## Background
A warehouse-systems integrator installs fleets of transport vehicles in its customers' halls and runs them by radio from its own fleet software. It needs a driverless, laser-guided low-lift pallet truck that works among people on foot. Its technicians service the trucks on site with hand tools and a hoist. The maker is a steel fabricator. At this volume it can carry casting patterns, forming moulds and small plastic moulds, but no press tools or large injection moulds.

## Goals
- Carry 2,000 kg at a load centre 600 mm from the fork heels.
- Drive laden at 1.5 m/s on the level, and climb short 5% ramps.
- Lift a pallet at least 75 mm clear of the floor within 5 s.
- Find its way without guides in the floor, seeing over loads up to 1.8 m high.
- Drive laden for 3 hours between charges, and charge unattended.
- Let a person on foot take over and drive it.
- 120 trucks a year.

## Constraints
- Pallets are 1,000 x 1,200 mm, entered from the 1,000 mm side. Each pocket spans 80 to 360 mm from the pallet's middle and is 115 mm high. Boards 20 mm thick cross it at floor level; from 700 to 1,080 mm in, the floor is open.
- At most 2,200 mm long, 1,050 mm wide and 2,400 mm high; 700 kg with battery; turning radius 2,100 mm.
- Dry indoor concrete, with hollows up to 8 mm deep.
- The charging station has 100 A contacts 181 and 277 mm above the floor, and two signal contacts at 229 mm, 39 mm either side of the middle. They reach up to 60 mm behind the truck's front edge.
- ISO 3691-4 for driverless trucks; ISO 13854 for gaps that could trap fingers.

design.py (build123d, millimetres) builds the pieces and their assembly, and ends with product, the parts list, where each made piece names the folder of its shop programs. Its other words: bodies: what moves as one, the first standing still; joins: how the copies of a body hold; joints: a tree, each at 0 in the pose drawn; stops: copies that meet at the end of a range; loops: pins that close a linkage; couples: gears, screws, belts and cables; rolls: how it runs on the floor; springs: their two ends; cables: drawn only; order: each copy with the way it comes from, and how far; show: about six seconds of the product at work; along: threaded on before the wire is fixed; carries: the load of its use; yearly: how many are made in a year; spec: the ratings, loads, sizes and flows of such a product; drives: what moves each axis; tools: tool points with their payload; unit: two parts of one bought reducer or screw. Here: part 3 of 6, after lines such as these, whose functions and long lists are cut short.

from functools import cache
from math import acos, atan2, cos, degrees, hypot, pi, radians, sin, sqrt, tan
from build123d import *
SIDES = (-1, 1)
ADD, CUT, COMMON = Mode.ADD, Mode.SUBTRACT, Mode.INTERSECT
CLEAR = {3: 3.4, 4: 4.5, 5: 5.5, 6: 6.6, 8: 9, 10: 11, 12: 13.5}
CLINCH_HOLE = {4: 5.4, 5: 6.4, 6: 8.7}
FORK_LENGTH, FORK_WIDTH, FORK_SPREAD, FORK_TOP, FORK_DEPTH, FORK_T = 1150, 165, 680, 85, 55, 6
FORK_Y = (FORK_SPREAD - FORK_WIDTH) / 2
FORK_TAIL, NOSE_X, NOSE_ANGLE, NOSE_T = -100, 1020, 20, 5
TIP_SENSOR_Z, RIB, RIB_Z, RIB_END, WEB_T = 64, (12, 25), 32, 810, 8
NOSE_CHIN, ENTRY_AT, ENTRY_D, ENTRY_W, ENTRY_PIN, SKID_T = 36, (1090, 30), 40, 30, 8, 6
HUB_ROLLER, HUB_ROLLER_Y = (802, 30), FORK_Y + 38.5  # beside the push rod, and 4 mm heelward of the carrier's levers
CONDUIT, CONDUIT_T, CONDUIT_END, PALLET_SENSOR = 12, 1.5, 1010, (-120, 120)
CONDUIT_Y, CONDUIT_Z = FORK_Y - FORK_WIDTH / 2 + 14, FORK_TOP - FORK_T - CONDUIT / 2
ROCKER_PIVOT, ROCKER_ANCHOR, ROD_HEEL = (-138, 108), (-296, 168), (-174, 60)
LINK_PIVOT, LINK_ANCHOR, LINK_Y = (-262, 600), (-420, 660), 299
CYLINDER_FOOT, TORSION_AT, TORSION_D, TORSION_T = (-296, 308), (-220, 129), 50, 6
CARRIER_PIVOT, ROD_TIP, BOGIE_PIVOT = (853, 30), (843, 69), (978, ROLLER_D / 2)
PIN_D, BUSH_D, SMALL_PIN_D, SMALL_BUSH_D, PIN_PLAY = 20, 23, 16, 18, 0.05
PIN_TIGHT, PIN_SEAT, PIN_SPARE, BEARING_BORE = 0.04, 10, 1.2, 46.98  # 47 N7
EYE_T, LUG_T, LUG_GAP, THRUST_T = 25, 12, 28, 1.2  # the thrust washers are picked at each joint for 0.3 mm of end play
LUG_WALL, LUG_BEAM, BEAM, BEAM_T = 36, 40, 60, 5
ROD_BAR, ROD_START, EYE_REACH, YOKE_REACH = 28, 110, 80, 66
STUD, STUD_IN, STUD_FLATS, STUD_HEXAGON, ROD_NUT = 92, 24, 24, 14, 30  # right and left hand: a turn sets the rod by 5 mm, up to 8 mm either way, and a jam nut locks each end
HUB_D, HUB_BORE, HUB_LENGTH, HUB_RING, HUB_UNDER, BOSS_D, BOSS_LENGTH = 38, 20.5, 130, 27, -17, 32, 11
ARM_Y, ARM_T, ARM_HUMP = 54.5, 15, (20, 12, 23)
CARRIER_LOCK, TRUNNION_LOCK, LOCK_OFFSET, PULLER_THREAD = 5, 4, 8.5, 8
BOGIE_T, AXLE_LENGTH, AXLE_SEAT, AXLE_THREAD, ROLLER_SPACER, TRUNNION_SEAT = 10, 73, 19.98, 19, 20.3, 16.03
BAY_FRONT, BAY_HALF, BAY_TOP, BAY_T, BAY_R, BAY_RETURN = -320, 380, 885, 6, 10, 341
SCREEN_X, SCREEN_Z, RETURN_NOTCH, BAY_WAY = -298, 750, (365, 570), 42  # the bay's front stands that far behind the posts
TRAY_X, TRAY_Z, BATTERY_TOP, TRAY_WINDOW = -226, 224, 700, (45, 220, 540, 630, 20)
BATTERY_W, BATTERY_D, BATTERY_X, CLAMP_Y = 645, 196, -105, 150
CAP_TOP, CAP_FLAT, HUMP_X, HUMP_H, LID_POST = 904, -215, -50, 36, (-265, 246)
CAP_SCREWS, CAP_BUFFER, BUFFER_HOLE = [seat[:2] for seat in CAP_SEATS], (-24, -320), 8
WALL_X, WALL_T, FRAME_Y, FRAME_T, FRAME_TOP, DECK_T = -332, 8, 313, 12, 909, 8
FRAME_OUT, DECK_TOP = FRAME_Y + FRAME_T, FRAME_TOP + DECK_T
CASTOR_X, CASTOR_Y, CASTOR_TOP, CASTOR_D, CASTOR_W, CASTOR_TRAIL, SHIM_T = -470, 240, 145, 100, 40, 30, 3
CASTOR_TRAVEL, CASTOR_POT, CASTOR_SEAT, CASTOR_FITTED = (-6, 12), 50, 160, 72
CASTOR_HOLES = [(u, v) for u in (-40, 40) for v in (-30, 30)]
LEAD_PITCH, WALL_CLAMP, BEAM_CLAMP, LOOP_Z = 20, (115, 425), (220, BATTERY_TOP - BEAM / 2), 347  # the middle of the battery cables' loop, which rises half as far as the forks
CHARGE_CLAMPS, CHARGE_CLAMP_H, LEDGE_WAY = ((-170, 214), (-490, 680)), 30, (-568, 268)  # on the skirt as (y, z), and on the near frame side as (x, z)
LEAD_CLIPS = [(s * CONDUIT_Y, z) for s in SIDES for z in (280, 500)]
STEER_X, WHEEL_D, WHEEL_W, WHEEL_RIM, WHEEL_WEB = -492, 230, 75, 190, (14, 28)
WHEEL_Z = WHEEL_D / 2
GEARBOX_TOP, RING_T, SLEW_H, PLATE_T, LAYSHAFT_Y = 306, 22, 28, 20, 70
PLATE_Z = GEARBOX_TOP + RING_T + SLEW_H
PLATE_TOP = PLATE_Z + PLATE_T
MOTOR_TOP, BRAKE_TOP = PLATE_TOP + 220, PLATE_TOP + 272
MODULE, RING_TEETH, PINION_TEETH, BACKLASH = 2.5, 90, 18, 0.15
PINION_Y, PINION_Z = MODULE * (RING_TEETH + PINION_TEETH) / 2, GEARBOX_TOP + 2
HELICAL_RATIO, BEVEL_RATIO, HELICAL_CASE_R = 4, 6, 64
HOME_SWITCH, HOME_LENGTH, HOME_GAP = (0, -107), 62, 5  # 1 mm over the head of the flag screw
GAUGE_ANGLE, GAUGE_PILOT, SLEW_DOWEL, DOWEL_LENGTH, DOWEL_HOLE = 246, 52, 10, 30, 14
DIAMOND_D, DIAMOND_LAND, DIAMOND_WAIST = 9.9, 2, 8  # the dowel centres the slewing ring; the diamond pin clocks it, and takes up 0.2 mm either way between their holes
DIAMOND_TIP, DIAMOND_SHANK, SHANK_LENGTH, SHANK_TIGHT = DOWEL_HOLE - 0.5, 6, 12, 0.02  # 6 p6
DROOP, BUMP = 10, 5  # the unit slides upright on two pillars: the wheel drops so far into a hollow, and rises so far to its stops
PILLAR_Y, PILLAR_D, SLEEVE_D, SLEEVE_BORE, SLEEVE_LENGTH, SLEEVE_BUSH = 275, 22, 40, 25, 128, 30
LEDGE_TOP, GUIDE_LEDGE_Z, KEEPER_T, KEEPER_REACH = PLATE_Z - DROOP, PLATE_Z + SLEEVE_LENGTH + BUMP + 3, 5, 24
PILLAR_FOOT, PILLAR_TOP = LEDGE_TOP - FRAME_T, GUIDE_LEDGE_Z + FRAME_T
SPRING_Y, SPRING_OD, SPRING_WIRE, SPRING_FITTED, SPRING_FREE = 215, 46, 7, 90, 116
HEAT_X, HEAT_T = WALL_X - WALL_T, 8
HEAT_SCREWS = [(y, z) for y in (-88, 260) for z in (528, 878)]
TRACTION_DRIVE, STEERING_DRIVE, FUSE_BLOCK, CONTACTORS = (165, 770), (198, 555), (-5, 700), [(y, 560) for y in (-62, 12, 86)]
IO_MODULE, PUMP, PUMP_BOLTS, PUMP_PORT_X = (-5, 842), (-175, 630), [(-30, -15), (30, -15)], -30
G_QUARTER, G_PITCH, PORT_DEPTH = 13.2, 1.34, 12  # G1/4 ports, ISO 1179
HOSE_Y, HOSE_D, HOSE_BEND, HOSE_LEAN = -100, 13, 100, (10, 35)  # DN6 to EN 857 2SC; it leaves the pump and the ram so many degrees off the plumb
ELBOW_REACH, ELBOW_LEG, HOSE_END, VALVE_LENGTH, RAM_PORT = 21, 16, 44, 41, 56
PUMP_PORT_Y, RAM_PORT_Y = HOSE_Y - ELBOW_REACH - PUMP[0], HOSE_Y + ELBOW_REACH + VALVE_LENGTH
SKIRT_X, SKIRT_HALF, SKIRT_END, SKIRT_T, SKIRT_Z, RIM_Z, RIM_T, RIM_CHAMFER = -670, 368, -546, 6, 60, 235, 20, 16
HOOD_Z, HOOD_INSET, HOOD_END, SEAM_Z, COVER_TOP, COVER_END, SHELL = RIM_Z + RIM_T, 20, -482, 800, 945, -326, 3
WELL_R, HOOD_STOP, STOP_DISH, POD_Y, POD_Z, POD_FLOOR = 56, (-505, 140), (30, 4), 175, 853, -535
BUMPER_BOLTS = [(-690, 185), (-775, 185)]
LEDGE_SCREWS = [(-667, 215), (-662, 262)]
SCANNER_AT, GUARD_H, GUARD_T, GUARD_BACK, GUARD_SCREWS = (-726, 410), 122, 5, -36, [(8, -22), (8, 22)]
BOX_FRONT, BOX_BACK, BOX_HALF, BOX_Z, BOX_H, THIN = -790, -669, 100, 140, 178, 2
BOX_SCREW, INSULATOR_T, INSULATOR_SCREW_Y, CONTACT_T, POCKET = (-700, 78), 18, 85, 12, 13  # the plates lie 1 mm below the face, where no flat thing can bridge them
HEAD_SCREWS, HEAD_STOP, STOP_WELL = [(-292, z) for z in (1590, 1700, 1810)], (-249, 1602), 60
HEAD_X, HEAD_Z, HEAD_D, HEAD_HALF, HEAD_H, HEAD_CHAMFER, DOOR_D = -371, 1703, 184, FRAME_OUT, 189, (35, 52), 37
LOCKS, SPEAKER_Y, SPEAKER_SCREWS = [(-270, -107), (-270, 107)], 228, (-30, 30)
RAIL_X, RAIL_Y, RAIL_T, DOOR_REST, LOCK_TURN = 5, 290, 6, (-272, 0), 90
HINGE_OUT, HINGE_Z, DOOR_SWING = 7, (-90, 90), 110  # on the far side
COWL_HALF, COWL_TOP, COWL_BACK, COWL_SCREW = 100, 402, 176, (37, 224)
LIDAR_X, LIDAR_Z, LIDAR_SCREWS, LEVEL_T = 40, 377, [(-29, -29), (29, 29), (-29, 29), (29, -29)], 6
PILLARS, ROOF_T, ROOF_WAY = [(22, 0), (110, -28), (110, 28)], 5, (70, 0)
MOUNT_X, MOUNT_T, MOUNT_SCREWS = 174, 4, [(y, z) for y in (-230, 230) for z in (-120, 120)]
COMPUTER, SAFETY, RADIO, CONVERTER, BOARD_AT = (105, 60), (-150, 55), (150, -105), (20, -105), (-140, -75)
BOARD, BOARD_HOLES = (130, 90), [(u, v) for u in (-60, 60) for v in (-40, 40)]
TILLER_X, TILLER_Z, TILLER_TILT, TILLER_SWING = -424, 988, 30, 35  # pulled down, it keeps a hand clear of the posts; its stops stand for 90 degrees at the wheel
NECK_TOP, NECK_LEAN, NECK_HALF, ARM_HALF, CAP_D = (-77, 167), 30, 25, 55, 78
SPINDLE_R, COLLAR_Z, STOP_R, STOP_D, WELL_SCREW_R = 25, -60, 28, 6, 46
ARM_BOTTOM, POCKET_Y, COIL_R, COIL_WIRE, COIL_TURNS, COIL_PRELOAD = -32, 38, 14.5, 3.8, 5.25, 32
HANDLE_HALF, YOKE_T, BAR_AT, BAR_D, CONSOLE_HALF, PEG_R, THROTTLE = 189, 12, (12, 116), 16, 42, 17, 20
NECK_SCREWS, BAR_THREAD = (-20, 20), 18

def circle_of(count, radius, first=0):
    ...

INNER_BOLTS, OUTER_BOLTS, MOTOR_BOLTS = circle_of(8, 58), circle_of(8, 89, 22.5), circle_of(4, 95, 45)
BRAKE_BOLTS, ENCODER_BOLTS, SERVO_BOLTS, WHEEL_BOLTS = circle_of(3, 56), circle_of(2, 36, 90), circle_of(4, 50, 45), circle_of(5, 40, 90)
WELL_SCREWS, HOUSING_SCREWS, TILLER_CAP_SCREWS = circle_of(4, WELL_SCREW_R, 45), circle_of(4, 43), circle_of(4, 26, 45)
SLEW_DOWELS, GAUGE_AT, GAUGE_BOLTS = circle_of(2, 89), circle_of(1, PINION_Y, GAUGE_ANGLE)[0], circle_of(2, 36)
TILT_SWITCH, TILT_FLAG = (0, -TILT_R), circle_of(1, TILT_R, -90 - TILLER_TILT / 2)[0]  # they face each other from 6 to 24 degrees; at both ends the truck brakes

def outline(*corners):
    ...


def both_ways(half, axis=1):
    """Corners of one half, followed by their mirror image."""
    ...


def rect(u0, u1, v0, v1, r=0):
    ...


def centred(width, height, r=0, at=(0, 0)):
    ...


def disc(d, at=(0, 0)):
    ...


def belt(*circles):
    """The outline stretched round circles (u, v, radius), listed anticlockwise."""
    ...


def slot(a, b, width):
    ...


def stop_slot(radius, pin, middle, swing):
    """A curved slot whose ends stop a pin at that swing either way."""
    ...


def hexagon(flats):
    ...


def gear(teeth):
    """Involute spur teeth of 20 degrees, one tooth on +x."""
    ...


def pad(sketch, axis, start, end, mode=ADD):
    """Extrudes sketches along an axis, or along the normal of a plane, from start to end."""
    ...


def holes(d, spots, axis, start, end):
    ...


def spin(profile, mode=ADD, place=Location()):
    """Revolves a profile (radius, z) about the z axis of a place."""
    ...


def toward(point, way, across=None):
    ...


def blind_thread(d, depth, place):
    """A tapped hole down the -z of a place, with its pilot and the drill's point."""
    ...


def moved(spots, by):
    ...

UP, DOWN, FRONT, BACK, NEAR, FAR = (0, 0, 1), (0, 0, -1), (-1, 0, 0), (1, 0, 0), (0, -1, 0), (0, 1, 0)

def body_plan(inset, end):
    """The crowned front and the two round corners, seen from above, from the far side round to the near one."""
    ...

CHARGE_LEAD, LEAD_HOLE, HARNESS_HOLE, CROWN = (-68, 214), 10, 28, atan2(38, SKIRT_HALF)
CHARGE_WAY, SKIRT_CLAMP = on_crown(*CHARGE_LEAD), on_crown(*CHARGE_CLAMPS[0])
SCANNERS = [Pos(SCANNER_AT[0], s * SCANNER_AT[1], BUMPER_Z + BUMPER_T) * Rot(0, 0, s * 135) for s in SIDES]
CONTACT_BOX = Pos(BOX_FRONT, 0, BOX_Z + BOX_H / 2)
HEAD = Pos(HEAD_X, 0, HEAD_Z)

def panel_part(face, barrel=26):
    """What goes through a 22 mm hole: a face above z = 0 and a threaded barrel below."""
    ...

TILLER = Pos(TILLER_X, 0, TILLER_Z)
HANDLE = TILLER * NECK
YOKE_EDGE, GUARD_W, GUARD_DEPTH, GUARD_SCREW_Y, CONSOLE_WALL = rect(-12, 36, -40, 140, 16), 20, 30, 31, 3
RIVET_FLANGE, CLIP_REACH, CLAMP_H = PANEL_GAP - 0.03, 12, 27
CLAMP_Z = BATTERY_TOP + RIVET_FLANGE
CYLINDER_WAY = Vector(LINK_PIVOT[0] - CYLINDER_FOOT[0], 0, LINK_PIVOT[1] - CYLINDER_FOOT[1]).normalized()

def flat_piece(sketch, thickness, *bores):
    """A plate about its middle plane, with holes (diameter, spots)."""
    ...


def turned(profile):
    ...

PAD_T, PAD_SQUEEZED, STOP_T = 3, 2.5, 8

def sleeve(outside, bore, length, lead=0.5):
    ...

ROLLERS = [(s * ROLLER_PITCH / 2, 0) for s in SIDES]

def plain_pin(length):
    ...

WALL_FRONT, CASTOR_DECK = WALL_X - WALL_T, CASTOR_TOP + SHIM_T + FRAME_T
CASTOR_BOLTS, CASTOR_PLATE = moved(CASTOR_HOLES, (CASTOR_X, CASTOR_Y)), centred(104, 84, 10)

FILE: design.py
def make_guide_ledge():
    """It holds a pillar's top. The two ledges are reamed in line on the welded frame."""
    shape = outline((-530, FRAME_Y), (-520, PILLAR_Y - 25, 15), (-455, PILLAR_Y - 25, 20), (-400, PILLAR_Y, 20), (WALL_FRONT, PILLAR_Y), (WALL_FRONT, FRAME_Y))
    return flat_piece(shape, FRAME_T, (PILLAR_D, [(STEER_X, PILLAR_Y)]), (8, [(STEER_X + KEEPER_REACH, PILLAR_Y)]))


def make_pillar_keeper():
    return flat_piece(slot((0, 0), (KEEPER_REACH, 0), 28), KEEPER_T, (CLEAR[8], [(0, 0), (KEEPER_REACH, 0)]))


def outside_skirt(sketch):
    return sketch - outline(*body_plan(0, SKIRT_END))


def make_bumper_arm():
    return flat_piece(outside_skirt(outline((-630, 135), (-630, 235), (-800, 210, 15), (-800, 160, 15))), FRAME_T, (CLEAR[10], BUMPER_BOLTS))


def make_contact_bracket():
    """It runs on along the skirt as a ledge, from which the bumper hangs too."""
    return flat_piece(outside_skirt(outline((-630, 55), (-630, 282), (-676, 282, 10), (-688, 132, 8), (-722, 126, 12), (-722, 55, 12))), FRAME_T, (CLEAR[6], [BOX_SCREW]), (CLEAR[8], LEDGE_SCREWS))


# ---------------------------------------------------------------- drive and steering unit

DRIVE = Pos(STEER_X, 0, 0)
RING_TOP = GEARBOX_TOP + RING_T


def make_motor_plate():
    ear = PILLAR_Y + 32
    shape = outline(*both_ways([(-108, -170, 40), (-32, -ear, 25), (32, -ear, 25), (108, -170, 40)]))
    return flat_piece(shape, PLATE_T, (MOTOR_PILOT, [(0, 0)]), (SERVO_PILOT, [(0, PINION_Y)]), (CLEAR[8], OUTER_BOLTS), (8, MOTOR_BOLTS), (6, moved(SERVO_BOLTS, (0, PINION_Y))), (12, [HOME_SWITCH]),
                      (26, [(0, s * SPRING_Y) for s in SIDES]), (SLEEVE_D, [(0, s * PILLAR_Y) for s in SIDES]), (SLEW_DOWEL, SLEW_DOWELS[:1]), (DIAMOND_SHANK, SLEW_DOWELS[1:]), (GAUGE_PILOT, [GAUGE_AT]), (4, moved(GAUGE_BOLTS, GAUGE_AT)))


def make_guide_sleeve():
    """No force along the floor changes the wheel's load. The brake's 3.3 kN presses each lower bush with 8 kN, or 12 MPa."""
    return turned(sleeve(SLEEVE_D, SLEEVE_BORE, SLEEVE_LENGTH))


def make_guide_pillar():
    r, length = (PILLAR_D - PIN_PLAY) / 2, PILLAR_TOP - PILLAR_FOOT
    with BuildPart() as pillar:
        spin([(0, 0), (r - 1, 0), (r, 1), (r, length - 0.5), (r - 0.5, length), (0, length)])
        blind_thread(8, 16, Pos(0, 0, length))
    return pillar.part


def make_spring_guide():
    """Its step ends the motor plate's rise, and its head holds the spring down."""
    step, seat = PLATE_TOP + BUMP - LEDGE_TOP, PLATE_TOP + SPRING_FITTED - LEDGE_TOP
    return turned([(6.5, 0), (9.5, 0), (10, 0.5), (10, step), (15, step), (15, seat), (24, seat), (24, seat + 7), (23, seat + 8), (6.5, seat + 8)])


def make_preload_spring():
    return turned([(SPRING_OD / 2 - SPRING_WIRE, 0), (SPRING_OD / 2, 0), (SPRING_OD / 2, SPRING_FITTED), (SPRING_OD / 2 - SPRING_WIRE, SPRING_FITTED)])


RING_BLANK = [(30.5, 0), (MODULE * (RING_TEETH + 2) / 2, 0), (MODULE * (RING_TEETH + 2) / 2, RING_T), (44.98, RING_T), (44.98, RING_T + 2.5), (44.5, RING_T + 3), (31, RING_T + 3), (30, RING_T + 2), (30, 0.5)]
PINION_BORE, PINION_LENGTH, MOTOR_PILOT, SERVO_PILOT = 16, 36, 70, 60
END_WASHER, END_WASHER_T, END_SEAT = 22, 3.5, 4  # sunk into the pinion, which passes 2 mm over the gearbox
PINION_BLANK = [(END_WASHER / 2 + 0.25, 0), (MODULE * (PINION_TEETH + 2) / 2, 0), (MODULE * (PINION_TEETH + 2) / 2, RING_T), (17, RING_T), (17, PINION_LENGTH - 0.5), (16.5, PINION_LENGTH),
                (PINION_BORE / 2 + 0.5, PINION_LENGTH), (PINION_BORE / 2, PINION_LENGTH - 0.5), (PINION_BORE / 2, END_SEAT), (END_WASHER / 2 + 0.25, END_SEAT)]
HOME_MARK, KEY_W, KEY_TOP, KEY_Z, KEY_LENGTH = (0, -105), 5, 10.3, 6, 28  # DIN 6885 keyway


def make_ring_gear():
    with BuildPart() as ring:
        spin(RING_BLANK)
        pad(gear(RING_TEETH), "z", 0, RING_T + 4, COMMON)
        holes(CLEAR[8], INNER_BOLTS, "z", 0, RING_T)
        blind_thread(4, 10, Pos(*HOME_MARK, RING_T))
    return ring.part


def make_steering_pinion():
    with BuildPart() as pinion:
        spin(PINION_BLANK)
        pad(gear(PINION_TEETH), "z", 0, PINION_LENGTH, COMMON)
        pad(rect(0, KEY_TOP, -KEY_W / 2, KEY_W / 2), "z", END_SEAT, PINION_LENGTH, CUT)
    return pinion.part


def make_end_washer():
    """Its screw clamps the pinion against the shaft's shoulder."""
    return turned([(5.6, 0), (END_WASHER / 2, 0), (END_WASHER / 2, END_WASHER_T), (CLEAR[5] / 2, END_WASHER_T), (CLEAR[5] / 2, 2.85)])


WHEEL_BOSS, WHEEL_LEAD, TYRE_TIGHT = 112, 15, 0.18  # the tyre's band stretches at 200 MPa


def wheel_profile(outside, side, bore, boss):
    """Rim, web and boss; the hollows on both sides have 3 degrees of draft."""
    r, (near, far) = WHEEL_RIM / 2 - 11, WHEEL_WEB
    mouth = lambda depth: r + depth * tan(radians(3))
    return [*bore, (WHEEL_BOSS / 2 - boss, near - boss), (WHEEL_BOSS / 2 + 1, near + 1), (r, near + 1, 5), (mouth(side + near + 1), -side), *outside,
            (mouth(side - far + 1), side), (r, far - 1, 5), (WHEEL_BOSS / 2 + 1, far - 1), (WHEEL_BOSS / 2 - boss, far + boss)]


def make_wheel_centre():
    r, h, (near, far) = WHEEL_RIM / 2, WHEEL_W / 2, WHEEL_WEB
    with BuildPart() as centre:
        spin(wheel_profile([(r - 2, -h), (r - 1, 1 - h), (r - 1, WHEEL_LEAD - h), (r, WHEEL_LEAD + 2 - h), (r, h - 1), (r - 1, h)], h, [(25.5, far), (25, far - 0.5), (25, near)], 0))
        holes(CLEAR[10], WHEEL_BOLTS, "z", near, far)
    return centre.part


def make_drive_tyre():
    return turned(both_ways([((WHEEL_RIM - TYRE_TIGHT) / 2, WHEEL_W / 2), (WHEEL_D / 2 - 5, WHEEL_W / 2), (WHEEL_D / 2, WHEEL_W / 2 - 5)]))


def make_gearbox():
    axle = (0, WHEEL_Z)
    with BuildPart() as case:
        pad(belt((0, 0, 72), (0, LAYSHAFT_Y, HELICAL_CASE_R)), "z", 258, GEARBOX_TOP)
        pad(disc(59.95), "z", GEARBOX_TOP, GEARBOX_TOP + 5)
        pad(rect(-38, 38, 46, 104, 14), "z", 170, 260)
        pad(disc(176, axle), "y", 46, 112)
        pad(disc(100, axle), "y", 112, 120)
        pad(belt((0, 0, 18), (0, LAYSHAFT_Y, 58)), "z", 264, 286, CUT)  # oil room of the helical stage
        pad(disc(164, axle), "y", 52, 106, CUT)  # oil room of the bevel stage
        holes(28.1, [(0, 0)], "z", 262, GEARBOX_TOP + 5)
        holes(24.1, [(0, LAYSHAFT_Y)], "z", 190, 288)
        holes(45.1, [axle], "y", 46, 114)
        holes(8, INNER_BOLTS, "z", GEARBOX_TOP - 16, GEARBOX_TOP)
    return case.part


def make_gearbox_input():
    return turned([(0, 262.1), (14, 262.1), (14, 330), (10, 330), (10, 296), (0, 296)])


def make_gearbox_layshaft():
    return turned([(0, 160), (12, 160), (17, 166), (17, 190), (12, 190), (12, 266), (55.5, 266), (55.5, 284), (12, 284), (12, 287.9), (0, 287.9)])


def make_gearbox_output():
    near, far = WHEEL_WEB
    with BuildPart() as output:
        spin([(0, near + 2), (24.98, near + 2), (24.98, far), (52, far), (52, 45.9), (22.5, 45.9), (22.5, 88), (80, 88), (80, 100), (22.5, 100), (22.5, 113.9), (0, 113.9)])
        holes(10, WHEEL_BOLTS, "z", far, 45.9)
    return output.part


def make_slew_inner():
    with BuildPart() as ring:
        spin([(45, 0), (72, 0), (72, 9), (77, 14), (72, 19), (72, SLEW_H - 3), (45, SLEW_H - 3)])
        holes(CLEAR[8], INNER_BOLTS, "z", 0, SLEW_H)
        holes(14, INNER_BOLTS, "z", 16, SLEW_H)
    return ring.part


def make_slew_outer():
    with BuildPart() as ring:
        spin([(72.05, 3), (100, 3), (100, SLEW_H), (72.05, SLEW_H), (72.05, 19), (77.05, 14), (72.05, 9)])
        holes(8, OUTER_BOLTS, "z", 3, SLEW_H)
        holes(SLEW_DOWEL, SLEW_DOWELS, "z", SLEW_H - DOWEL_HOLE, SLEW_H)
    return ring.part


def make_traction_stator():
    top = MOTOR_TOP - PLATE_TOP
    with BuildPart() as motor:
        spin([(10.05, -4), (34.97, -4), (34.97, 0), (75, 0), (75, 26), (72, 26), (72, top - 26), (75, top - 26), (75, top), (10.05, top), (10.05, top - 24), (40.5, top - 24), (40.5, 24), (10.05, 24)])
        pad([slot((0.7 * x, 0.7 * y), (x, y), 24) for x, y in MOTOR_BOLTS], "z", 0, 12)
        pad(rect(-104, -68, -42, 42, 5), "z", 120, 186)  # terminal box
        holes(CLEAR[8], MOTOR_BOLTS, "z", 0, 12)
        holes(6, BRAKE_BOLTS, "z", top - 16, top)
    return motor.part


def make_traction_rotor():
    return turned([(0, 296), (10, 296), (10, PLATE_TOP + 24.1), (13, PLATE_TOP + 24.1), (13, PLATE_TOP + 35), (40, PLATE_TOP + 35), (40, MOTOR_TOP - 35), (13, MOTOR_TOP - 35), (13, MOTOR_TOP - 24.1),
                   (10, MOTOR_TOP - 24.1), (10, BRAKE_TOP + 26), (0, BRAKE_TOP + 26)])


def make_brake():
    top = BRAKE_TOP - MOTOR_TOP
    with BuildPart() as brake:
        spin([(22, 0), (63.5, 0), (63.5, top), (20, top), (20, 14.2), (49, 14.2), (49, 5.8), (22, 5.8)])
        holes(CLEAR[6], BRAKE_BOLTS, "z", 0, top)
        holes(4, ENCODER_BOLTS, "z", top - 10, top)
    return brake.part


def make_brake_disc():
    return turned([(10, 2), (17, 2), (17, 6), (48, 6), (48, 14), (17, 14), (17, 24), (10, 24)])


def encoder(body, screws, bore, height=24):
    with BuildPart() as case:
        spin([(bore / 2 + 3.05, 0), (body / 2, 0), (body / 2, height), (bore / 2 + 3.05, height), (bore / 2 + 3.05, 14), (body / 2 - 4, 14), (body / 2 - 4, 10), (bore / 2 + 3.05, 10)])
        pad([slot((0.6 * x, 0.6 * y), (x, y), 10) for x, y in screws], "z", 0, 3)
        holes(CLEAR[4], screws, "z", 0, 3)
    return case.part


def encoder_disc(body, bore):
    return turned([(bore / 2, 1), (bore / 2 + 3, 1), (bore / 2 + 3, 10.1), (body / 2 - 5, 10.1), (body / 2 - 5, 13.9), (bore / 2 + 3, 13.9), (bore / 2 + 3, 24), (bore / 2, 24)])


def make_motor_encoder():
    return encoder(58, ENCODER_BOLTS, 20)


def make_motor_encoder_disc():
    return encoder_disc(58, 20)


def make_steering_motor():
    with BuildPart() as case:
        spin([(0, -30), (29.97, -30), (29.97, 0), (40, 0), (40, 90), (0, 90)])
        pad(centred(86, 86, 8), "z", 0, 10)
        pad(centred(60, 60, 6), "z", 90, 205)
        pad(disc(54), "z", 205, 232)  # encoder
        holes(CLEAR[6], SERVO_BOLTS, "z", 0, 10)
        holes(20.1, [(0, 0)], "z", -30, 0)
        holes(50, [(0, 0)], "z", 0, 20.1)
    return case.part


SHAFT_END = PINION_Z - PLATE_TOP + END_SEAT + 0.3


def make_steering_shaft():
    low = PINION_Z - PLATE_TOP
    with BuildPart() as shaft:
        spin([(0, SHAFT_END), (7.5, SHAFT_END), (7.99, SHAFT_END + 0.5), (7.99, low + PINION_LENGTH), (10, low + PINION_LENGTH), (10, 0.1), (24, 0.1), (24, 20), (0, 20)])
        pad(rect(5, 9, -KEY_W / 2, KEY_W / 2), "z", low + KEY_Z, low + KEY_Z + KEY_LENGTH, CUT)
        blind_thread(5, 14, toward((0, 0, SHAFT_END), DOWN))  # DIN 332 D centre
    return shaft.part


def make_key():
    with BuildPart() as key:
        pad(centred(KEY_W, KEY_W), "z", 0, KEY_LENGTH)
    return key.part


def make_steering_encoder():
    """It tells the safety circuit the wheel's true angle, by a pinion of its own on the ring gear."""
    with BuildPart() as case:
        spin([(6.05, -15), (GAUGE_PILOT / 2 - 0.03, -15), (GAUGE_PILOT / 2 - 0.03, 0), (29, 0), (29, 55), (0, 55), (0, 10.1), (10.1, 10.1), (10.1, -0.1), (6.05, -0.1)])
        pad([slot((0.7 * x, 0), (x, y), 10) for x, y in GAUGE_BOLTS], "z", 0, 3)
        holes(CLEAR[4], GAUGE_BOLTS, "z", 0, 3)
    return case.part


def make_steering_encoder_pinion():
    low = PINION_Z - PLATE_TOP + 4
    with BuildPart() as pinion:
        pad(gear(PINION_TEETH), "z", low, low + 12)
        spin([(0, low), (6, low), (6, 0), (10, 0), (10, 10), (0, 10)])
    return pinion.part


def make_castor_plate():
    """Flange and spring pot."""
    under, lip, roof = CASTOR_TOP - 10, CASTOR_SEAT - 14 + CASTOR_TRAVEL[0], CASTOR_SEAT + CASTOR_FITTED
    with BuildPart() as plate:
        pad(CASTOR_PLATE, "z", under, CASTOR_TOP)
        pad(disc(CASTOR_POT), "z", CASTOR_TOP, roof + 6)
        spin([(0, under), (15.05, under), (15.05, lip), (21, lip), (21, roof), (10.05, roof), (10.05, roof + 6), (0, roof + 6)], CUT)
        holes(CLEAR[10], CASTOR_HOLES, "z", under, CASTOR_TOP)
    return plate.part


def make_castor_stem():
    race, end = CASTOR_TOP - 10 - CASTOR_TRAVEL[1], CASTOR_SEAT + CASTOR_FITTED + 12
    return turned([(0, 108), (15, 108), (15, 112), (10, 112), (10, 118), (34, 118), (34, race), (15, race), (15, CASTOR_SEAT - 14), (20.9, CASTOR_SEAT - 14), (20.9, CASTOR_SEAT), (10, CASTOR_SEAT), (10, end), (0, end)])


def make_castor_spring():
    """It gives way before the drive wheel does: laden, the castors take 770 N each and the wheel 8 kN."""
    return ring(28, 40, CASTOR_FITTED)


def make_castor_fork():
    axle = (CASTOR_TRAIL, CASTOR_D / 2)
    with BuildPart() as fork:
        spin([(15.1, 106), (38, 106), (38, 117.95), (10.05, 117.95), (10.05, 112.05), (15.1, 112.05)])
        for s in SIDES:
            pad(belt((*axle, 15), (18, 107, 6), (-18, 107, 6)), "y", s * 23, s * 28)
            pad(disc(64, axle), "y", s * 20.5, s * 23)  # thread guard
            pad(Pos(*axle) * hexagon(17), "y", s * 28, s * 35)
        pad(disc(15, axle), "y", -23, 23)
    return fork.part


def make_castor_wheel():
    h = CASTOR_W / 2
    return turned(both_ways([(7.55, h + 0.4), (18, h + 0.4), (20, h - 6), (34, h - 6), (36, h), (CASTOR_D / 2 - 3, h), (CASTOR_D / 2, h - 3)]))


def make_pump_unit():
    with BuildPart() as unit:
        pad(rect(-105, 0, -50, 50, 3), "z", -30, 30)  # valve block
        spin([(0, 30), (55, 30), (55, 180, 6), (40, 190), (0, 190)], place=Pos(-58, 0))  # motor
        spin([(0, -160), (55, -160, 15), (55, -30), (0, -30)], place=Pos(-58, 0))  # tank
        pad(disc(34, (20, 0)), "x", -150, -105)  # lowering valve
        pad(disc(24, (-24, 0)), "x", -135, -105)  # pressure switch
        pad(disc(24, (PUMP_PORT_X, 0)), "y", 50, PUMP_PORT_Y)
        holes(G_QUARTER, [(PUMP_PORT_X, 0)], "y", PUMP_PORT_Y - PORT_DEPTH, PUMP_PORT_Y)
        pad(centred(44, 56, 4, (0, 130)), "x", -146, -108)  # start contactor
        holes(8, PUMP_BOLTS, "x", -16, 0)
    return unit.part


def barrel_sensor(length, d=12):
    return turned([(0, 0), (d / 2, 0), (d / 2, length - 6), (d / 2 - 1, length - 6), (d / 2 - 1, length), (0, length)])


# ---------------------------------------------------------------- tiller spindle

BEARING_TOP, HOUSING_LENGTH, BEARING_SPAN = FRAME_TOP - TILLER_Z, 68, 60
HOUSING_END, COLLAR_UNDER = BEARING_TOP - HOUSING_LENGTH, DECK_TOP - TILLER_Z + 0.5
TILLER_ENCODER_BOLTS, COIL_Y, LEAD_Z = circle_of(2, 29, 45), 15, -42
COIL_END = COIL_Y + round(COIL_TURNS * COIL_WIRE)
CLIP_Z, SPINDLE_SEAT = BEARING_TOP - BEARING_SPAN, 25.01
SPINDLE_BLANK = [(0, 18), (17, 18), (23, 9), (SPINDLE_R, 0), (SPINDLE_R, COLLAR_Z), (35, COLLAR_Z), (35, COLLAR_UNDER), (15.5, COLLAR_UNDER), (15.5, BEARING_TOP), (SPINDLE_SEAT / 2, BEARING_TOP),
                 (SPINDLE_SEAT / 2, CLIP_Z), (11.95, CLIP_Z), (11.95, CLIP_Z - 1.3), (SPINDLE_SEAT / 2, CLIP_Z - 1.3), (SPINDLE_SEAT / 2, CLIP_Z - 4), (11.5, CLIP_Z - 5), (7, CLIP_Z - 5), (7, HOUSING_END - 25.5), (6.5, HOUSING_END - 26), (0, HOUSING_END - 26)]


def make_tiller_spindle():
    with BuildPart() as spindle:
        spin(SPINDLE_BLANK)
        pad([rect(-40, 40, s * EYE_T / 2, s * 40) for s in SIDES], "z", COLLAR_Z, 20, CUT)
        holes(BUSH_D, [(0, 0)], "y", -20, 20)
        holes(12, [(0, LEAD_Z)], "y", -20, 20)
        holes(8, [TILT_SWITCH], "y", -20, 20)
        spin([(0, HOUSING_END - 26), (5, HOUSING_END - 26), (5, LEAD_Z), (0, LEAD_Z + 3)], CUT)
        holes(STOP_D, [(STOP_R, 0)], "z", COLLAR_UNDER, COLLAR_Z)
        holes(COIL_WIRE + 0.2, [(COIL_R, s * COIL_Y) for s in SIDES], "z", COLLAR_UNDER, COLLAR_Z)
    return spindle.part


def make_tiller_housing():
    """Seats for two 6005 bearings."""
    end, seat = -HOUSING_LENGTH, BEARING_BORE / 2
    with BuildPart() as housing:
        spin([(24, 0), (50, 0), (50, -12), (35, -12), (35, end), (24, end), (seat, end + 0.5), (seat, 12 - BEARING_SPAN), (21, 12 - BEARING_SPAN), (21, -12), (seat, -12), (seat, -0.5)])
        holes(6, HOUSING_SCREWS, "z", -12, 0)
        for at in TILLER_ENCODER_BOLTS:
            blind_thread(4, 10, toward((*at, end), DOWN))
    return housing.part

def make_tiller_pin():
    return plain_pin(2 * ARM_HALF - 0.4)


def tiller_spring(side):
    """77 N mm a degree each: the pair holds the tiller up with 4.9 N m. Pulled right down, it gives 9.5 N m, and the wire bears 980 MPa."""
    r = COIL_WIRE / 2
    with BuildPart() as spring:
        pad(disc(2 * (COIL_R + r)) - disc(2 * (COIL_R - r)), "y", side * (COIL_Y - r), side * (COIL_END + r))
        pad(disc(COIL_WIRE - 0.02, (COIL_R, side * COIL_Y)), "z", COLLAR_UNDER + 2, 0)
        pad(disc(COIL_WIRE - 0.02, (side * COIL_END, COIL_R)), "x", -38, 0)
    return spring.part


def make_near_tiller_spring():
    return tiller_spring(-1)


def make_far_tiller_spring():
    return tiller_spring(1)


def make_tiller_encoder():
    return encoder(46, TILLER_ENCODER_BOLTS, 14, 17)


COLLAR_SCREW_Z = 21.5


def make_tiller_encoder_disc():
    with BuildPart() as hub:
        add(encoder_disc(46, 14.02))
        pad(disc(24) - disc(14.02), "z", 18, 25)
        holes(3, [(0, COLLAR_SCREW_Z)], "y", -12, 0)
    return hub.part


def make_throttle_sensor():
    return turned([(8.3, 0), (14, 0), (14, 10), (9.55, 10), (9.55, 6.1), (11.6, 6.1), (11.6, 3.9), (9.55, 3.9), (9.55, 1.9), (8.3, 1.9)])


def make_throttle_lever():
    """The sensor's own spring centres it, and with it the pin that joins the two butterflies."""
    with BuildPart() as lever:
        spin([(8.2, 2), (9.5, 2), (9.5, 4), (11.5, 4), (11.5, 6), (9.5, 6), (9.5, 14), (8.2, 14)])
        pad(belt((0, 0, 11), (0, -PEG_R, 4.5)) - disc(16.4) - disc(4.15, (0, -PEG_R)), "z", 10.2, 14)
    return lever.part


def tapped_bar(d, length):
    with BuildPart() as bar:
        spin(both_ways([(0, length / 2), (d / 2 - 0.5, length / 2), (d / 2, length / 2 - 0.5)]))
        for s in SIDES:
            blind_thread(6, BAR_THREAD, toward((0, 0, s * length / 2), (0, 0, s)))
    return bar.part


def make_grip_bar():
    return tapped_bar(BAR_D, 2 * (HANDLE_HALF - YOKE_T))


# ---------------------------------------------------------------- inside the control box and the hood

PILLAR_LENGTH = LIDAR_Z - LEVEL_T - HEAD_H
HEAD_UNITS = {"Computer": (COMPUTER, 190, 130, 55), "Safety controller": (SAFETY, 100, 110, 75), "Radio": (RADIO, 90, 60, 30), "Converter": (CONVERTER, 90, 70, 35)}
HOOD_UNITS = {"Traction drive": (TRACTION_DRIVE, 150, 170, 70), "Steering drive": (STEERING_DRIVE, 110, 100, 45), "Fuse block": (FUSE_BLOCK, 110, 90, 35),
              "Main contactor": (CONTACTORS[0], 40, 60, 60), "Charge contactor": (CONTACTORS[1], 40, 60, 60), "Second contactor": (CONTACTORS[2], 40, 60, 60), "Sensor module": (IO_MODULE, 130, 50, 26)}
EAR, EAR_T = 8, 4


def ear_screws(units):
    return [(at[0] + s * (width / 2 + EAR), at[1]) for at, width, _, _ in units.values() for s in SIDES]


def electric_unit(name):
    """A cased unit with two ears, ribs on its face and sockets above and below."""
    _, width, height, depth = {**HEAD_UNITS, **HOOD_UNITS}[name]
    with BuildPart() as unit:
        pad(centred(width + 4 * EAR, 24, 4), "z", 0, EAR_T)
        pad(centred(width, height, 4), "z", 0, depth - 4)
        pad([centred(3, height - 16, at=(u, 0)) for u in range(-(width // 24) * 10, width // 24 * 10 + 1, 10)], "z", depth - 4, depth)
        pad([centred(0.8 * width, 8, 1, (0, s * (height / 2 + 3))) for s in SIDES], "z", 6, min(depth - 4, 28))
        holes(CLEAR[4 if name in HEAD_UNITS else 6], [(s * (width / 2 + EAR), 0) for s in SIDES], "z", 0, EAR_T)
    return unit.part


def make_heat_plate():
    return flat_piece(rect(-100, 270, 490, 890, 8), HEAT_T, (CLEAR[6], HEAT_SCREWS), (6, ear_screws(HOOD_UNITS)))


def make_mounting_plate():
    return flat_piece(centred(492, 284, 6), MOUNT_T, (CLEAR[6], MOUNT_SCREWS), (4, ear_screws(HEAD_UNITS)), (4.2, moved(BOARD_HOLES, BOARD_AT)))


def make_mounting_rail():
    return flat_piece(centred(30, 270), HEAD_D - THIN - MOUNT_X, (6, [(0, z) for _, z in MOUNT_SCREWS[:2]]))


def make_door_rail():
    """The locks' cams turn behind its outer tongues, and the middle one carries the door's rest."""
    rest, lock, spine = -DOOR_REST[0], LOCKS[1][1], RAIL_Y + 18
    return flat_piece(outline(*both_ways([(HEAD_HALF - THIN, lock + 10), (RAIL_Y, lock + 10, 3), (RAIL_Y, lock - 10, 3), (spine, lock - 10, 3), (spine, 15, 3), (rest - 12, 15, 6)])), RAIL_T, (6, [(rest, 0)]))


HINGE_LEAD = 200  # the angle of that face of the sleeve's foot which meets the stop


def make_hinge_pin():
    stop = outline((0, 0), *[circle_of(1, 10, HINGE_LEAD - DOOR_SWING - a)[0] for a in (45, 0)])
    with BuildPart() as half:
        pad([disc(12), rect(0, 6, -HINGE_OUT, 0)], "z", -40, 0)
        spin([(0, 0), (3, 0), (3, 19), (2, 20), (0, 20)])
        pad(stop, "z", -40, 0)
        pad(stop - disc(12.4), "z", 0, 12)
    return half.part


def make_hinge_sleeve():
    with BuildPart() as half:
        pad([disc(12), outline((0, 0), (-2, -HINGE_OUT - 2), (-7, -HINGE_OUT - 7), circle_of(1, 10, HINGE_LEAD)[0])], "z", 0, 40)
        holes(6.1, [(0, 0)], "z", 0, 22)
    return half.part


def make_cowl_tab():
    return flat_piece(rect(-15, 15, HEAD_H - COWL_SCREW[1], 14), RAIL_T, (5, [(0, 0)]))


def make_roof_plate():
    """It spreads the lidar's and the cowl's load over the thin roof."""
    return flat_piece(rect(8, HEAD_D - 8, -COWL_HALF, COWL_HALF, 8), ROOF_T, (CLEAR[6], PILLARS), (HARNESS_HOLE + 4, [ROOF_WAY]))


def make_lidar_pillar():
    return tapped_bar(16, PILLAR_LENGTH)


def make_lidar_plate():
    with BuildPart() as plate:
        pad(rect(4, 124, -42, 42, 5), "z", -LEVEL_T, 0)
        holes(4, moved(LIDAR_SCREWS, (LIDAR_X, 0)), "z", -LEVEL_T, 0)
        with Locations(*PILLARS):
            CounterSinkHole(CLEAR[6] / 2, 6.72, counter_sink_angle=90)
    return plate.part


def make_interface_board():
    with BuildPart() as board:
        pad(centred(*BOARD), "z", 0, 1.6)
        holes(3.2, BOARD_HOLES, "z", 0, 1.6)
    return board.part


# ---------------------------------------------------------------- standard parts

@cache
def screw(standard, d, length):
    with BuildPart() as part:
        sunk = 0.62 * d * (standard == "ISO10642")
        taper, lead = (0.4 * d, 0.8 * d) if standard == "TAPPING" else (0.12 * d, 0.12 * d)
        spin([(0, -length), (d / 2 - taper, -length), (d / 2, lead - length), (d / 2, -sunk), (0, -sunk)])
        if standard == "ISO4762":
            top = d
            pad(disc({4: 7, 5: 8.5, 6: 10, 8: 13, 10: 16, 12: 18}[d]), "z", 0, top)
        elif standard == "ISO4017":
            pad(hexagon({10: 16, 12: 18}[d]), "z", 0, {10: 6.4, 12: 7.5}[d])
        elif standard == "ISO10642":
            top = 0
            spin([(0, -sunk), (d / 2, -sunk), (1.12 * d, 0), (0, 0)])
        elif standard == "ISO4026":
            top = 0
        elif standard in ("ISO7045", "TAPPING"):
            top, r = {3: (2.4, 2.8), 3.5: (2.9, 3.3)}[d]
            spin([(0, 0), (r, 0), (r, 0.5 * top), (0.62 * r, top), (0, top)])
        else:
            top, r = 0.55 * d, {4: 3.8, 5: 4.75, 6: 5.25}[d]
            spin([(0, 0), (r, 0), (r, 0.2 * top), (0.8 * r, 0.65 * top), (0.45 * r, top), (0, top)])
        if standard != "ISO4017":
            pad(hexagon(d * (0.8 if standard == "ISO4762" else 0.5)), "z", top - 0.45 * d, top, CUT)
    return part.part


CAM_DEPTH = DOOR_D + RAIL_X + RAIL_T


def make_panel_lock():
    with BuildPart() as lock:
        add(panel_part([(13, 0), (13, 3.5), (11.5, 5), (0, 5)], CAM_DEPTH - 0.1))
        holes(10.1, [(0, 0)], "z", -CAM_DEPTH, 5)
        holes(18.2, [(0, 0)], "z", 2, 5)
        pad(stop_slot(7.4, 2, 180 + LOCK_TURN / 2, LOCK_TURN / 2), "z", 0, 2, CUT)
    return lock.part


def make_lock_plug():
    with BuildPart() as plug:
        spin([(0, -CAM_DEPTH), (5, -CAM_DEPTH), (5, 2), (9, 2), (9, 5), (0, 5)])
        pad(disc(2, (-7.4, 0)), "z", 0.2, 2)
        pad(centred(8, 8, 2.5), "z", -CAM_DEPTH - 2.9, -CAM_DEPTH)
        pad(centred(2, 14), "z", 3, 5, CUT)
        holes(5, [(0, 0)], "z", -CAM_DEPTH - 3, 8 - CAM_DEPTH)
    return plug.part


def make_lock_cam():
    with BuildPart() as cam:
        pad(rect(-8, 34, -8, 8, 5) - centred(8.1, 8.1, 2.5), "z", -CAM_DEPTH - 3, -CAM_DEPTH)
    return cam.part


def standoff(length):
    with BuildPart() as part:
        pad(hexagon(10), "z", 0, length)
        pad(disc(6), "z", -8, 0)
        holes(6, [(0, 0)], "z", length - 13, length)
    return part.part


def clinch_nut(d):
    outside, height = {5: (8.7, 2), 6: (11, 4)}[d]
    return turned([(d / 2, -0.9), (CLINCH_HOLE[d] / 2, -0.9), (CLINCH_HOLE[d] / 2, 0), (outside / 2, 0), (outside / 2, height), (d / 2, height)])


def make_rivet_nut():
    return turned([(3, -14), (4.545, -14), (4.545, 0), (6, 0), (6, RIVET_FLANGE), (3, RIVET_FLANGE)])


def grommet(hole, bore):
    """Its flange lies on z = 0, and its sleeve is 3 per cent over the hole."""
    return turned([(bore / 2, -6), (0.515 * hole, -6), (0.515 * hole, 0), (hole / 2 + 2.5, 0), (hole / 2 + 2.5, 1.5), (bore / 2, 1.5)])


def edge_trim(y0, y1, z0, z1, r):
    window = lambda more: rect(y0 - more, y1 + more, z0 - more, z1 + more, r + more)
    with BuildPart() as trim:
        pad(window(0.1) - window(-2), "x", WALL_FRONT, WALL_X)
        pad(window(6) - window(-2), "x", WALL_X, WALL_X + 2)
    return trim.part


def twin_clamp(lead, height):
    with BuildPart() as clamp:
        pad(centred(38, 30, 2), "z", 0, height)
        holes(lead + 0.2, [(s * LEAD_PITCH / 2, height / 2) for s in SIDES], "y", -15, 15)
        holes(CLEAR[6], [(0, 0)], "z", 0, height)
    return clamp.part


def make_hole_plug():
    r = BAY_WAY / 2 + 0.05
    return turned([(0, 0), (r - 1.5, 0), (r - 1.5, -BAY_T), (r, -BAY_T), (r, 0), (r + 2, 0), (r + 1, 1.5), (0, 1.5)])


def make_lead_clip():
    with BuildPart() as clip:
        pad([disc(10, (0, 5)), rect(0, CLIP_REACH + 6, 0, 2)], "y", -6, 6)
        holes(8, [(0, 5)], "y", -6, 6)
        holes(CLEAR[5], [(CLIP_REACH, 0)], "z", 0, 2)
    return clip.part


def spring_pin(d, length, wall):
    """As it sits in its hole, on which it presses."""
    return turned([(d / 2 - wall, 0), (d / 2 - 0.3, 0), (d / 2 + 0.02, 1), (d / 2 + 0.02, length - 1), (d / 2 - 0.3, length), (d / 2 - wall, length)])


def make_tube_plug():
    inner = BEAM - 2 * BEAM_T + 0.08
    with BuildPart() as plug:
        pad(centred(BEAM, BEAM, 2 * BEAM_T), "z", 0, 3)
        pad(centred(inner, inner, BEAM_T) - centred(inner - 5, inner - 5, 3), "z", -15, 0)
    return plug.part


def thin_nut(d, flats):
    with BuildPart() as nut:
        pad(hexagon(flats) - disc(d), "z", 0, d / 2)
    return nut.part


def circlip(groove, outside, thickness):
    with BuildPart() as clip:
        pad(disc(outside, (-0.5, 0)) - disc(groove) - rect(0, outside, -1.5, 1.5), "z", -thickness, 0)
    return clip.part


def ring(bore, outside, length):
    return turned([(bore / 2, 0), (outside / 2, 0), (outside / 2, length), (bore / 2, length)])


def dowel(d, length):
    return turned([(0, 0), (d / 2 - 0.5, 0), (d / 2, 0.5), (d / 2, length - 0.5), (d / 2 - 0.5, length), (0, length)])


def make_diamond_pin():
    """It is pressed up into the motor plate to its shoulder, with its lands square to the line to the dowel; the slewing ring shuts it in."""
    r, shank = DIAMOND_D / 2, (DIAMOND_SHANK + SHANK_TIGHT) / 2
    land = sqrt(r * r - DIAMOND_LAND * DIAMOND_LAND / 4)
    waist = outline(*both_ways([(0, -r - 1), (DIAMOND_LAND / 2, -land), (DIAMOND_WAIST / 2, -1), (DIAMOND_WAIST / 2, 1), (DIAMOND_LAND / 2, land), (0, r + 1)], 0))
    with BuildPart() as pin:
        spin([(0, -DIAMOND_TIP), (r - 1, -DIAMOND_TIP), (r, 2 - DIAMOND_TIP), (r, 0), (shank, 0), (shank, SHANK_LENGTH - 1), (shank - 0.5, SHANK_LENGTH), (0, SHANK_LENGTH)])
        pad(disc(2 * DIAMOND_D) - waist, "z", -DIAMOND_TIP, 0, CUT)
    return pin.part


def bearing_rings(bore, race, outside, width):
    return ring(bore, race, width), ring(race + 0.1, outside, width)


# ---------------------------------------------------------------- where the repeated pieces go; near side first

def side_on(at, y, u=BACK, v=UP):
    """A plate's place at (x, z) and y, with its own x along u and its own y along v."""
    return toward((at[0], y, at[1]), Vector(u).cross(Vector(v)), u)


def along_y(at, y, way):
    return toward((at[0], y, at[1]), (0, way, 0), BACK)


def pivot(at, y, way, keeper):
    return toward((at[0], y, at[1]), (0, way, 0), keeper)


def facing_front(x, at):
    return toward((x, *at), FRONT, NEAR)


def on_door(at, out=0):
    return HEAD * facing_front(-DOOR_D - out, at)


FLIP = Rot(180, 0, 0)
HUNG_SCANNERS = [p * Pos(0, 0, GUARD_H) * FLIP for p in SCANNERS]  # upside down, they look out 145 mm above the floor
ENTRIES = [(spot, s, s * y, way) for s in SIDES for spot, y, way in ((ENTRY_AT, FORK_Y, BACK), (HUB_ROLLER, HUB_ROLLER_Y, FRONT))]  # at the tip and at the carrier's hub
LUGS = [s * (LUG_GAP + LUG_T) / 2 for s in SIDES]
FORKS = [s * FORK_Y for s in SIDES]
ROLLER_AXES = [along_y((BOGIE_PIVOT[0] + u, BOGIE_PIVOT[1]), y, 1) for y in FORKS for u, _ in ROLLERS]
BOGIE_PLATES = [along_y(BOGIE_PIVOT, y + s * AXLE_LENGTH / 2, s) for y in FORKS for s in SIDES]
AXLE = DRIVE * toward((0, 0, WHEEL_Z), FAR, BACK)
SERVO = DRIVE * Pos(0, PINION_Y, PLATE_TOP)
SERVO_SHAFT = DRIVE * Pos(0, PINION_Y, PINION_Z) * Rot(0, 0, -90)
GAUGE = DRIVE * Pos(*GAUGE_AT, PLATE_TOP)
CYLINDER = toward((CYLINDER_FOOT[0], 0, CYLINDER_FOOT[1]), CYLINDER_WAY, Vector(FAR).cross(CYLINDER_WAY))
HOSE_WAYS = [Vector(-sin(radians(lean)), 0, s * cos(radians(lean))) for s, lean in zip(SIDES, HOSE_LEAN)]
ELBOWS = [toward((WALL_FRONT + PUMP_PORT_X, HOSE_Y, PUMP[1]), FAR, HOSE_WAYS[0]), toward((CYLINDER * Pos(0, HOSE_Y, RAM_PORT)).position, NEAR, HOSE_WAYS[1])]
STOP_SEAT = Pos(*HOOD_STOP, COVER_TOP - STOP_DISH[1])
INSULATOR = CONTACT_BOX * facing_front(0, (0, 0))
TILLER_ENCODER = TILLER * Pos(0, 0, HOUSING_END) * Rot(0, 0, 90) * FLIP
THROTTLE_UNIT = HANDLE * along_y(BAR_AT, CONSOLE_HALF - CONSOLE_WALL, -1)
TILLER_CAPS = [TILLER * along_y((0, 0), s * ARM_HALF, s) for s in SIDES]
HEAD_STOPS = [along_y(HEAD_STOP, s * HEAD_HALF, s) for s in SIDES]
POD_PARTS = [facing_front(POD_FLOOR, (POD_Y + s * 24, POD_Z)) for s in SIDES]
FRAME_BEAM = (WALL_X + BEAM / 2, ROCKER_ANCHOR[1] + LUG_BEAM + BEAM / 2)
PINS = {  # the middle of each joint, looking toward its pin's head, with x toward the keeper screw
    "Rocker pin": [along_y(ROCKER_PIVOT, s * FORK_Y, s) for s in SIDES],
    "Yoke pin": [along_y(ROD_HEEL, s * FORK_Y, -s) for s in SIDES],
    "Anchor pin": [pivot(ROCKER_ANCHOR, s * FORK_Y, -s, FRONT) for s in SIDES],
    "Link pin": [along_y(LINK_PIVOT, s * LINK_Y, -s) for s in SIDES],
    "Link anchor pin": [along_y(LINK_ANCHOR, s * LINK_Y, s) for s in SIDES],
    "Cylinder pin": [pivot(CYLINDER_FOOT, 0, -1, FRONT), pivot(LINK_PIVOT, 0, -1, BACK)]}
JOINT_CENTRES = [p for some in PINS.values() for p in some]
EYES = [along_y(ROD_TIP, s * FORK_Y, s) for s in SIDES]

at = {
    "Fork": [Pos(0, y) for y in FORKS],
    "Fork boss": [side_on(CARRIER_PIVOT, y + s * (FORK_WIDTH / 2 - FORK_T - BOSS_LENGTH / 2), DOWN, BACK) for y in FORKS for s in SIDES],
    "Fork rib": [Pos(0, y + s * (FORK_WIDTH / 2 - FORK_T - RIB[0] / 2), RIB_Z + RIB[1] / 2) for y in FORKS for s in SIDES],
    "Heel web": [toward((FORK_TAIL - WEB_T / 2, y, 0), (s, 0, 0), (0, s, 0)) for y in FORKS for s in SIDES],
    "Heel cheek": [side_on(ROCKER_PIVOT, y + u) for y in FORKS for u in LUGS],
    "Heel tie": [Pos(0, 0, FORK_TOP + BAY_T / 2) * turn for turn in (FLIP, Location())],
    "Fork skid": [side_on((spot[0], 0), y + t * (ENTRY_W + SKID_T + 1) / 2, way) for spot, _, y, way in ENTRIES for t in SIDES],
    "Entry roller": [along_y(spot, y, 1) for spot, _, y, _ in ENTRIES],
    "Entry pin": [along_y(spot, y + s * 22.5, -s) for spot, s, y, _ in ENTRIES],
    "Fork conduit": [Pos(0, s * CONDUIT_Y, CONDUIT_Z) for s in SIDES],
    "Carrier pin": [side_on(CARRIER_PIVOT, s * FORK_Y, (-s, 0, 0)) for s in SIDES],
    "Carrier lock": [Pos(CARRIER_PIVOT[0], s * (FORK_SPREAD / 2 - FORK_T - BOSS_LENGTH / 2), CARRIER_PIVOT[1] + BOSS_D / 2) * FLIP for s in SIDES],  # in the outer bosses, where they can be driven on upward
    "Trunnion lock": [Pos(BOGIE_PIVOT[0] - LOCK_OFFSET, y + s * ARM_Y, BOGIE_PIVOT[1] + 16) * FLIP for y in FORKS for s in SIDES],
    "Thrust washer": [p * turn * Pos(0, 0, EYE_T / 2) for p in JOINT_CENTRES for turn in (Location(), FLIP)],
    "Eye washer": [p * turn * Pos(0, 0, EYE_T / 2) for p in EYES for turn in (Location(), FLIP)],
    "Slewing dowel": [DRIVE * Pos(*SLEW_DOWELS[0], PLATE_TOP - DOWEL_LENGTH)],
    "Diamond pin": [DRIVE * Pos(*SLEW_DOWELS[1], PLATE_Z)],
    "Twin clamp": [toward((WALL_X, *WALL_CLAMP), BACK, FAR), toward((TRAY_X - BEAM, *BEAM_CLAMP), FRONT, FAR)],
    "Charge clamp": [SKIRT_CLAMP * Pos(0, 0, -SKIRT_T) * FLIP, along_y(CHARGE_CLAMPS[1], -FRAME_Y, 1)],
    "Hole plug": [*[along_y(ROCKER_PIVOT, s * BAY_HALF, s) for s in SIDES], along_y(LINK_PIVOT, BAY_HALF, 1)],
    "Burst valve": [ELBOWS[1] * Pos(0, 0, -ELBOW_REACH - VALVE_LENGTH)],
    "Hose elbow": ELBOWS,
    "Hose end": [p * toward((ELBOW_LEG, 0, 0), BACK, FAR) for p in ELBOWS],
    "End washer": [SERVO_SHAFT * Pos(0, 0, END_SEAT - END_WASHER_T)],
    "Lead clip": [toward((TRAY_X, *spot), FRONT, FAR) for spot in LEAD_CLIPS],
    "Pallet sensor": [toward((-0.5, *PALLET_SENSOR), FRONT)],
    "Pivot lug": [*[side_on(ROCKER_ANCHOR, y + u) for y in FORKS for u in LUGS], *[side_on(CYLINDER_FOOT, u, BACK, DOWN) for u in LUGS],
                  *[side_on(LINK_PIVOT, y + u, FRONT) for y in (-LINK_Y, 0, LINK_Y) for u in LUGS]],
    "Finger guard": [side_on((0, 0), s * (SKIRT_HALF - 1.5 * SHELL)) for s in SIDES],
    "Cap shelf": [Pos(0, 0, BAY_TOP - BAY_T / 2) * turn for turn in (FLIP, Location())],
    "Cover standoff": [Pos(x, s * y, BAY_TOP) for s in SIDES for x, y in (*CAP_SCREWS[:2], LID_POST)],
    "Battery clamp": [Pos(TRAY_X - BEAM / 2, s * CLAMP_Y, CLAMP_Z + 4) for s in SIDES],
    "Clamp pad": [Pos(TRAY_X - BEAM / 2, s * CLAMP_Y, CLAMP_Z - PAD_T / 2) for s in SIDES],
    "Battery stop": [Pos(0, 0, TRAY_Z + BAY_T + STOP_T / 2) * turn for turn in (FLIP, Location())],
    "Rocker": [side_on(ROCKER_PIVOT, y) for y in FORKS],
    "Upper link": [side_on(LINK_PIVOT, s * LINK_Y) for s in SIDES],
    "Rod yoke": [Pos(ROD_HEEL[0], y, ROD_HEEL[1]) for y in FORKS],
    "Rod stud": [toward((ROD_HEEL[0] + ROD_START + STUD_IN - STUD / 2, y, ROD_HEEL[1]), BACK, FAR) for y in FORKS],
    "Jam nut": [toward((ROD_HEEL[0] + YOKE_REACH, y, ROD_HEEL[1]), BACK, FAR) for y in FORKS],
    "Left jam nut": [toward((ROD_HEEL[0] + ROD_START - 10, y, ROD_HEEL[1]), BACK, FAR) for y in FORKS],
    "Rod nut": [toward((ROD_HEEL[0] + ROD_START + ROD_NUT / 2, y, ROD_HEEL[1]), BACK, FAR) for y in FORKS],
    "Push rod": [Pos(ROD_HEEL[0] + ROD_START + ROD_NUT, y, ROD_HEEL[1]) for y in FORKS],
    "Rod eye": [side_on(ROD_TIP, y) for y in FORKS],
    "Carrier hub": [side_on(CARRIER_PIVOT, y) for y in FORKS],
    "Carrier arm": [side_on(CARRIER_PIVOT, y + s * ARM_Y) for y in FORKS for s in SIDES],
    "Carrier crank": [side_on(CARRIER_PIVOT, y + u) for y in FORKS for u in LUGS],
    "Carrier bush": [along_y(CARRIER_PIVOT, y + s * (HUB_LENGTH - EYE_T) / 2, s) for y in FORKS for s in SIDES],
    "Trunnion": [along_y(BOGIE_PIVOT, y + s * (ARM_Y + ARM_T / 2), s) for y in FORKS for s in SIDES],
    "Bogie plate": BOGIE_PLATES,
    "Bogie bush": [p * Pos(0, 0, BOGIE_T / 2) for p in BOGIE_PLATES],
    "Roller core": ROLLER_AXES,
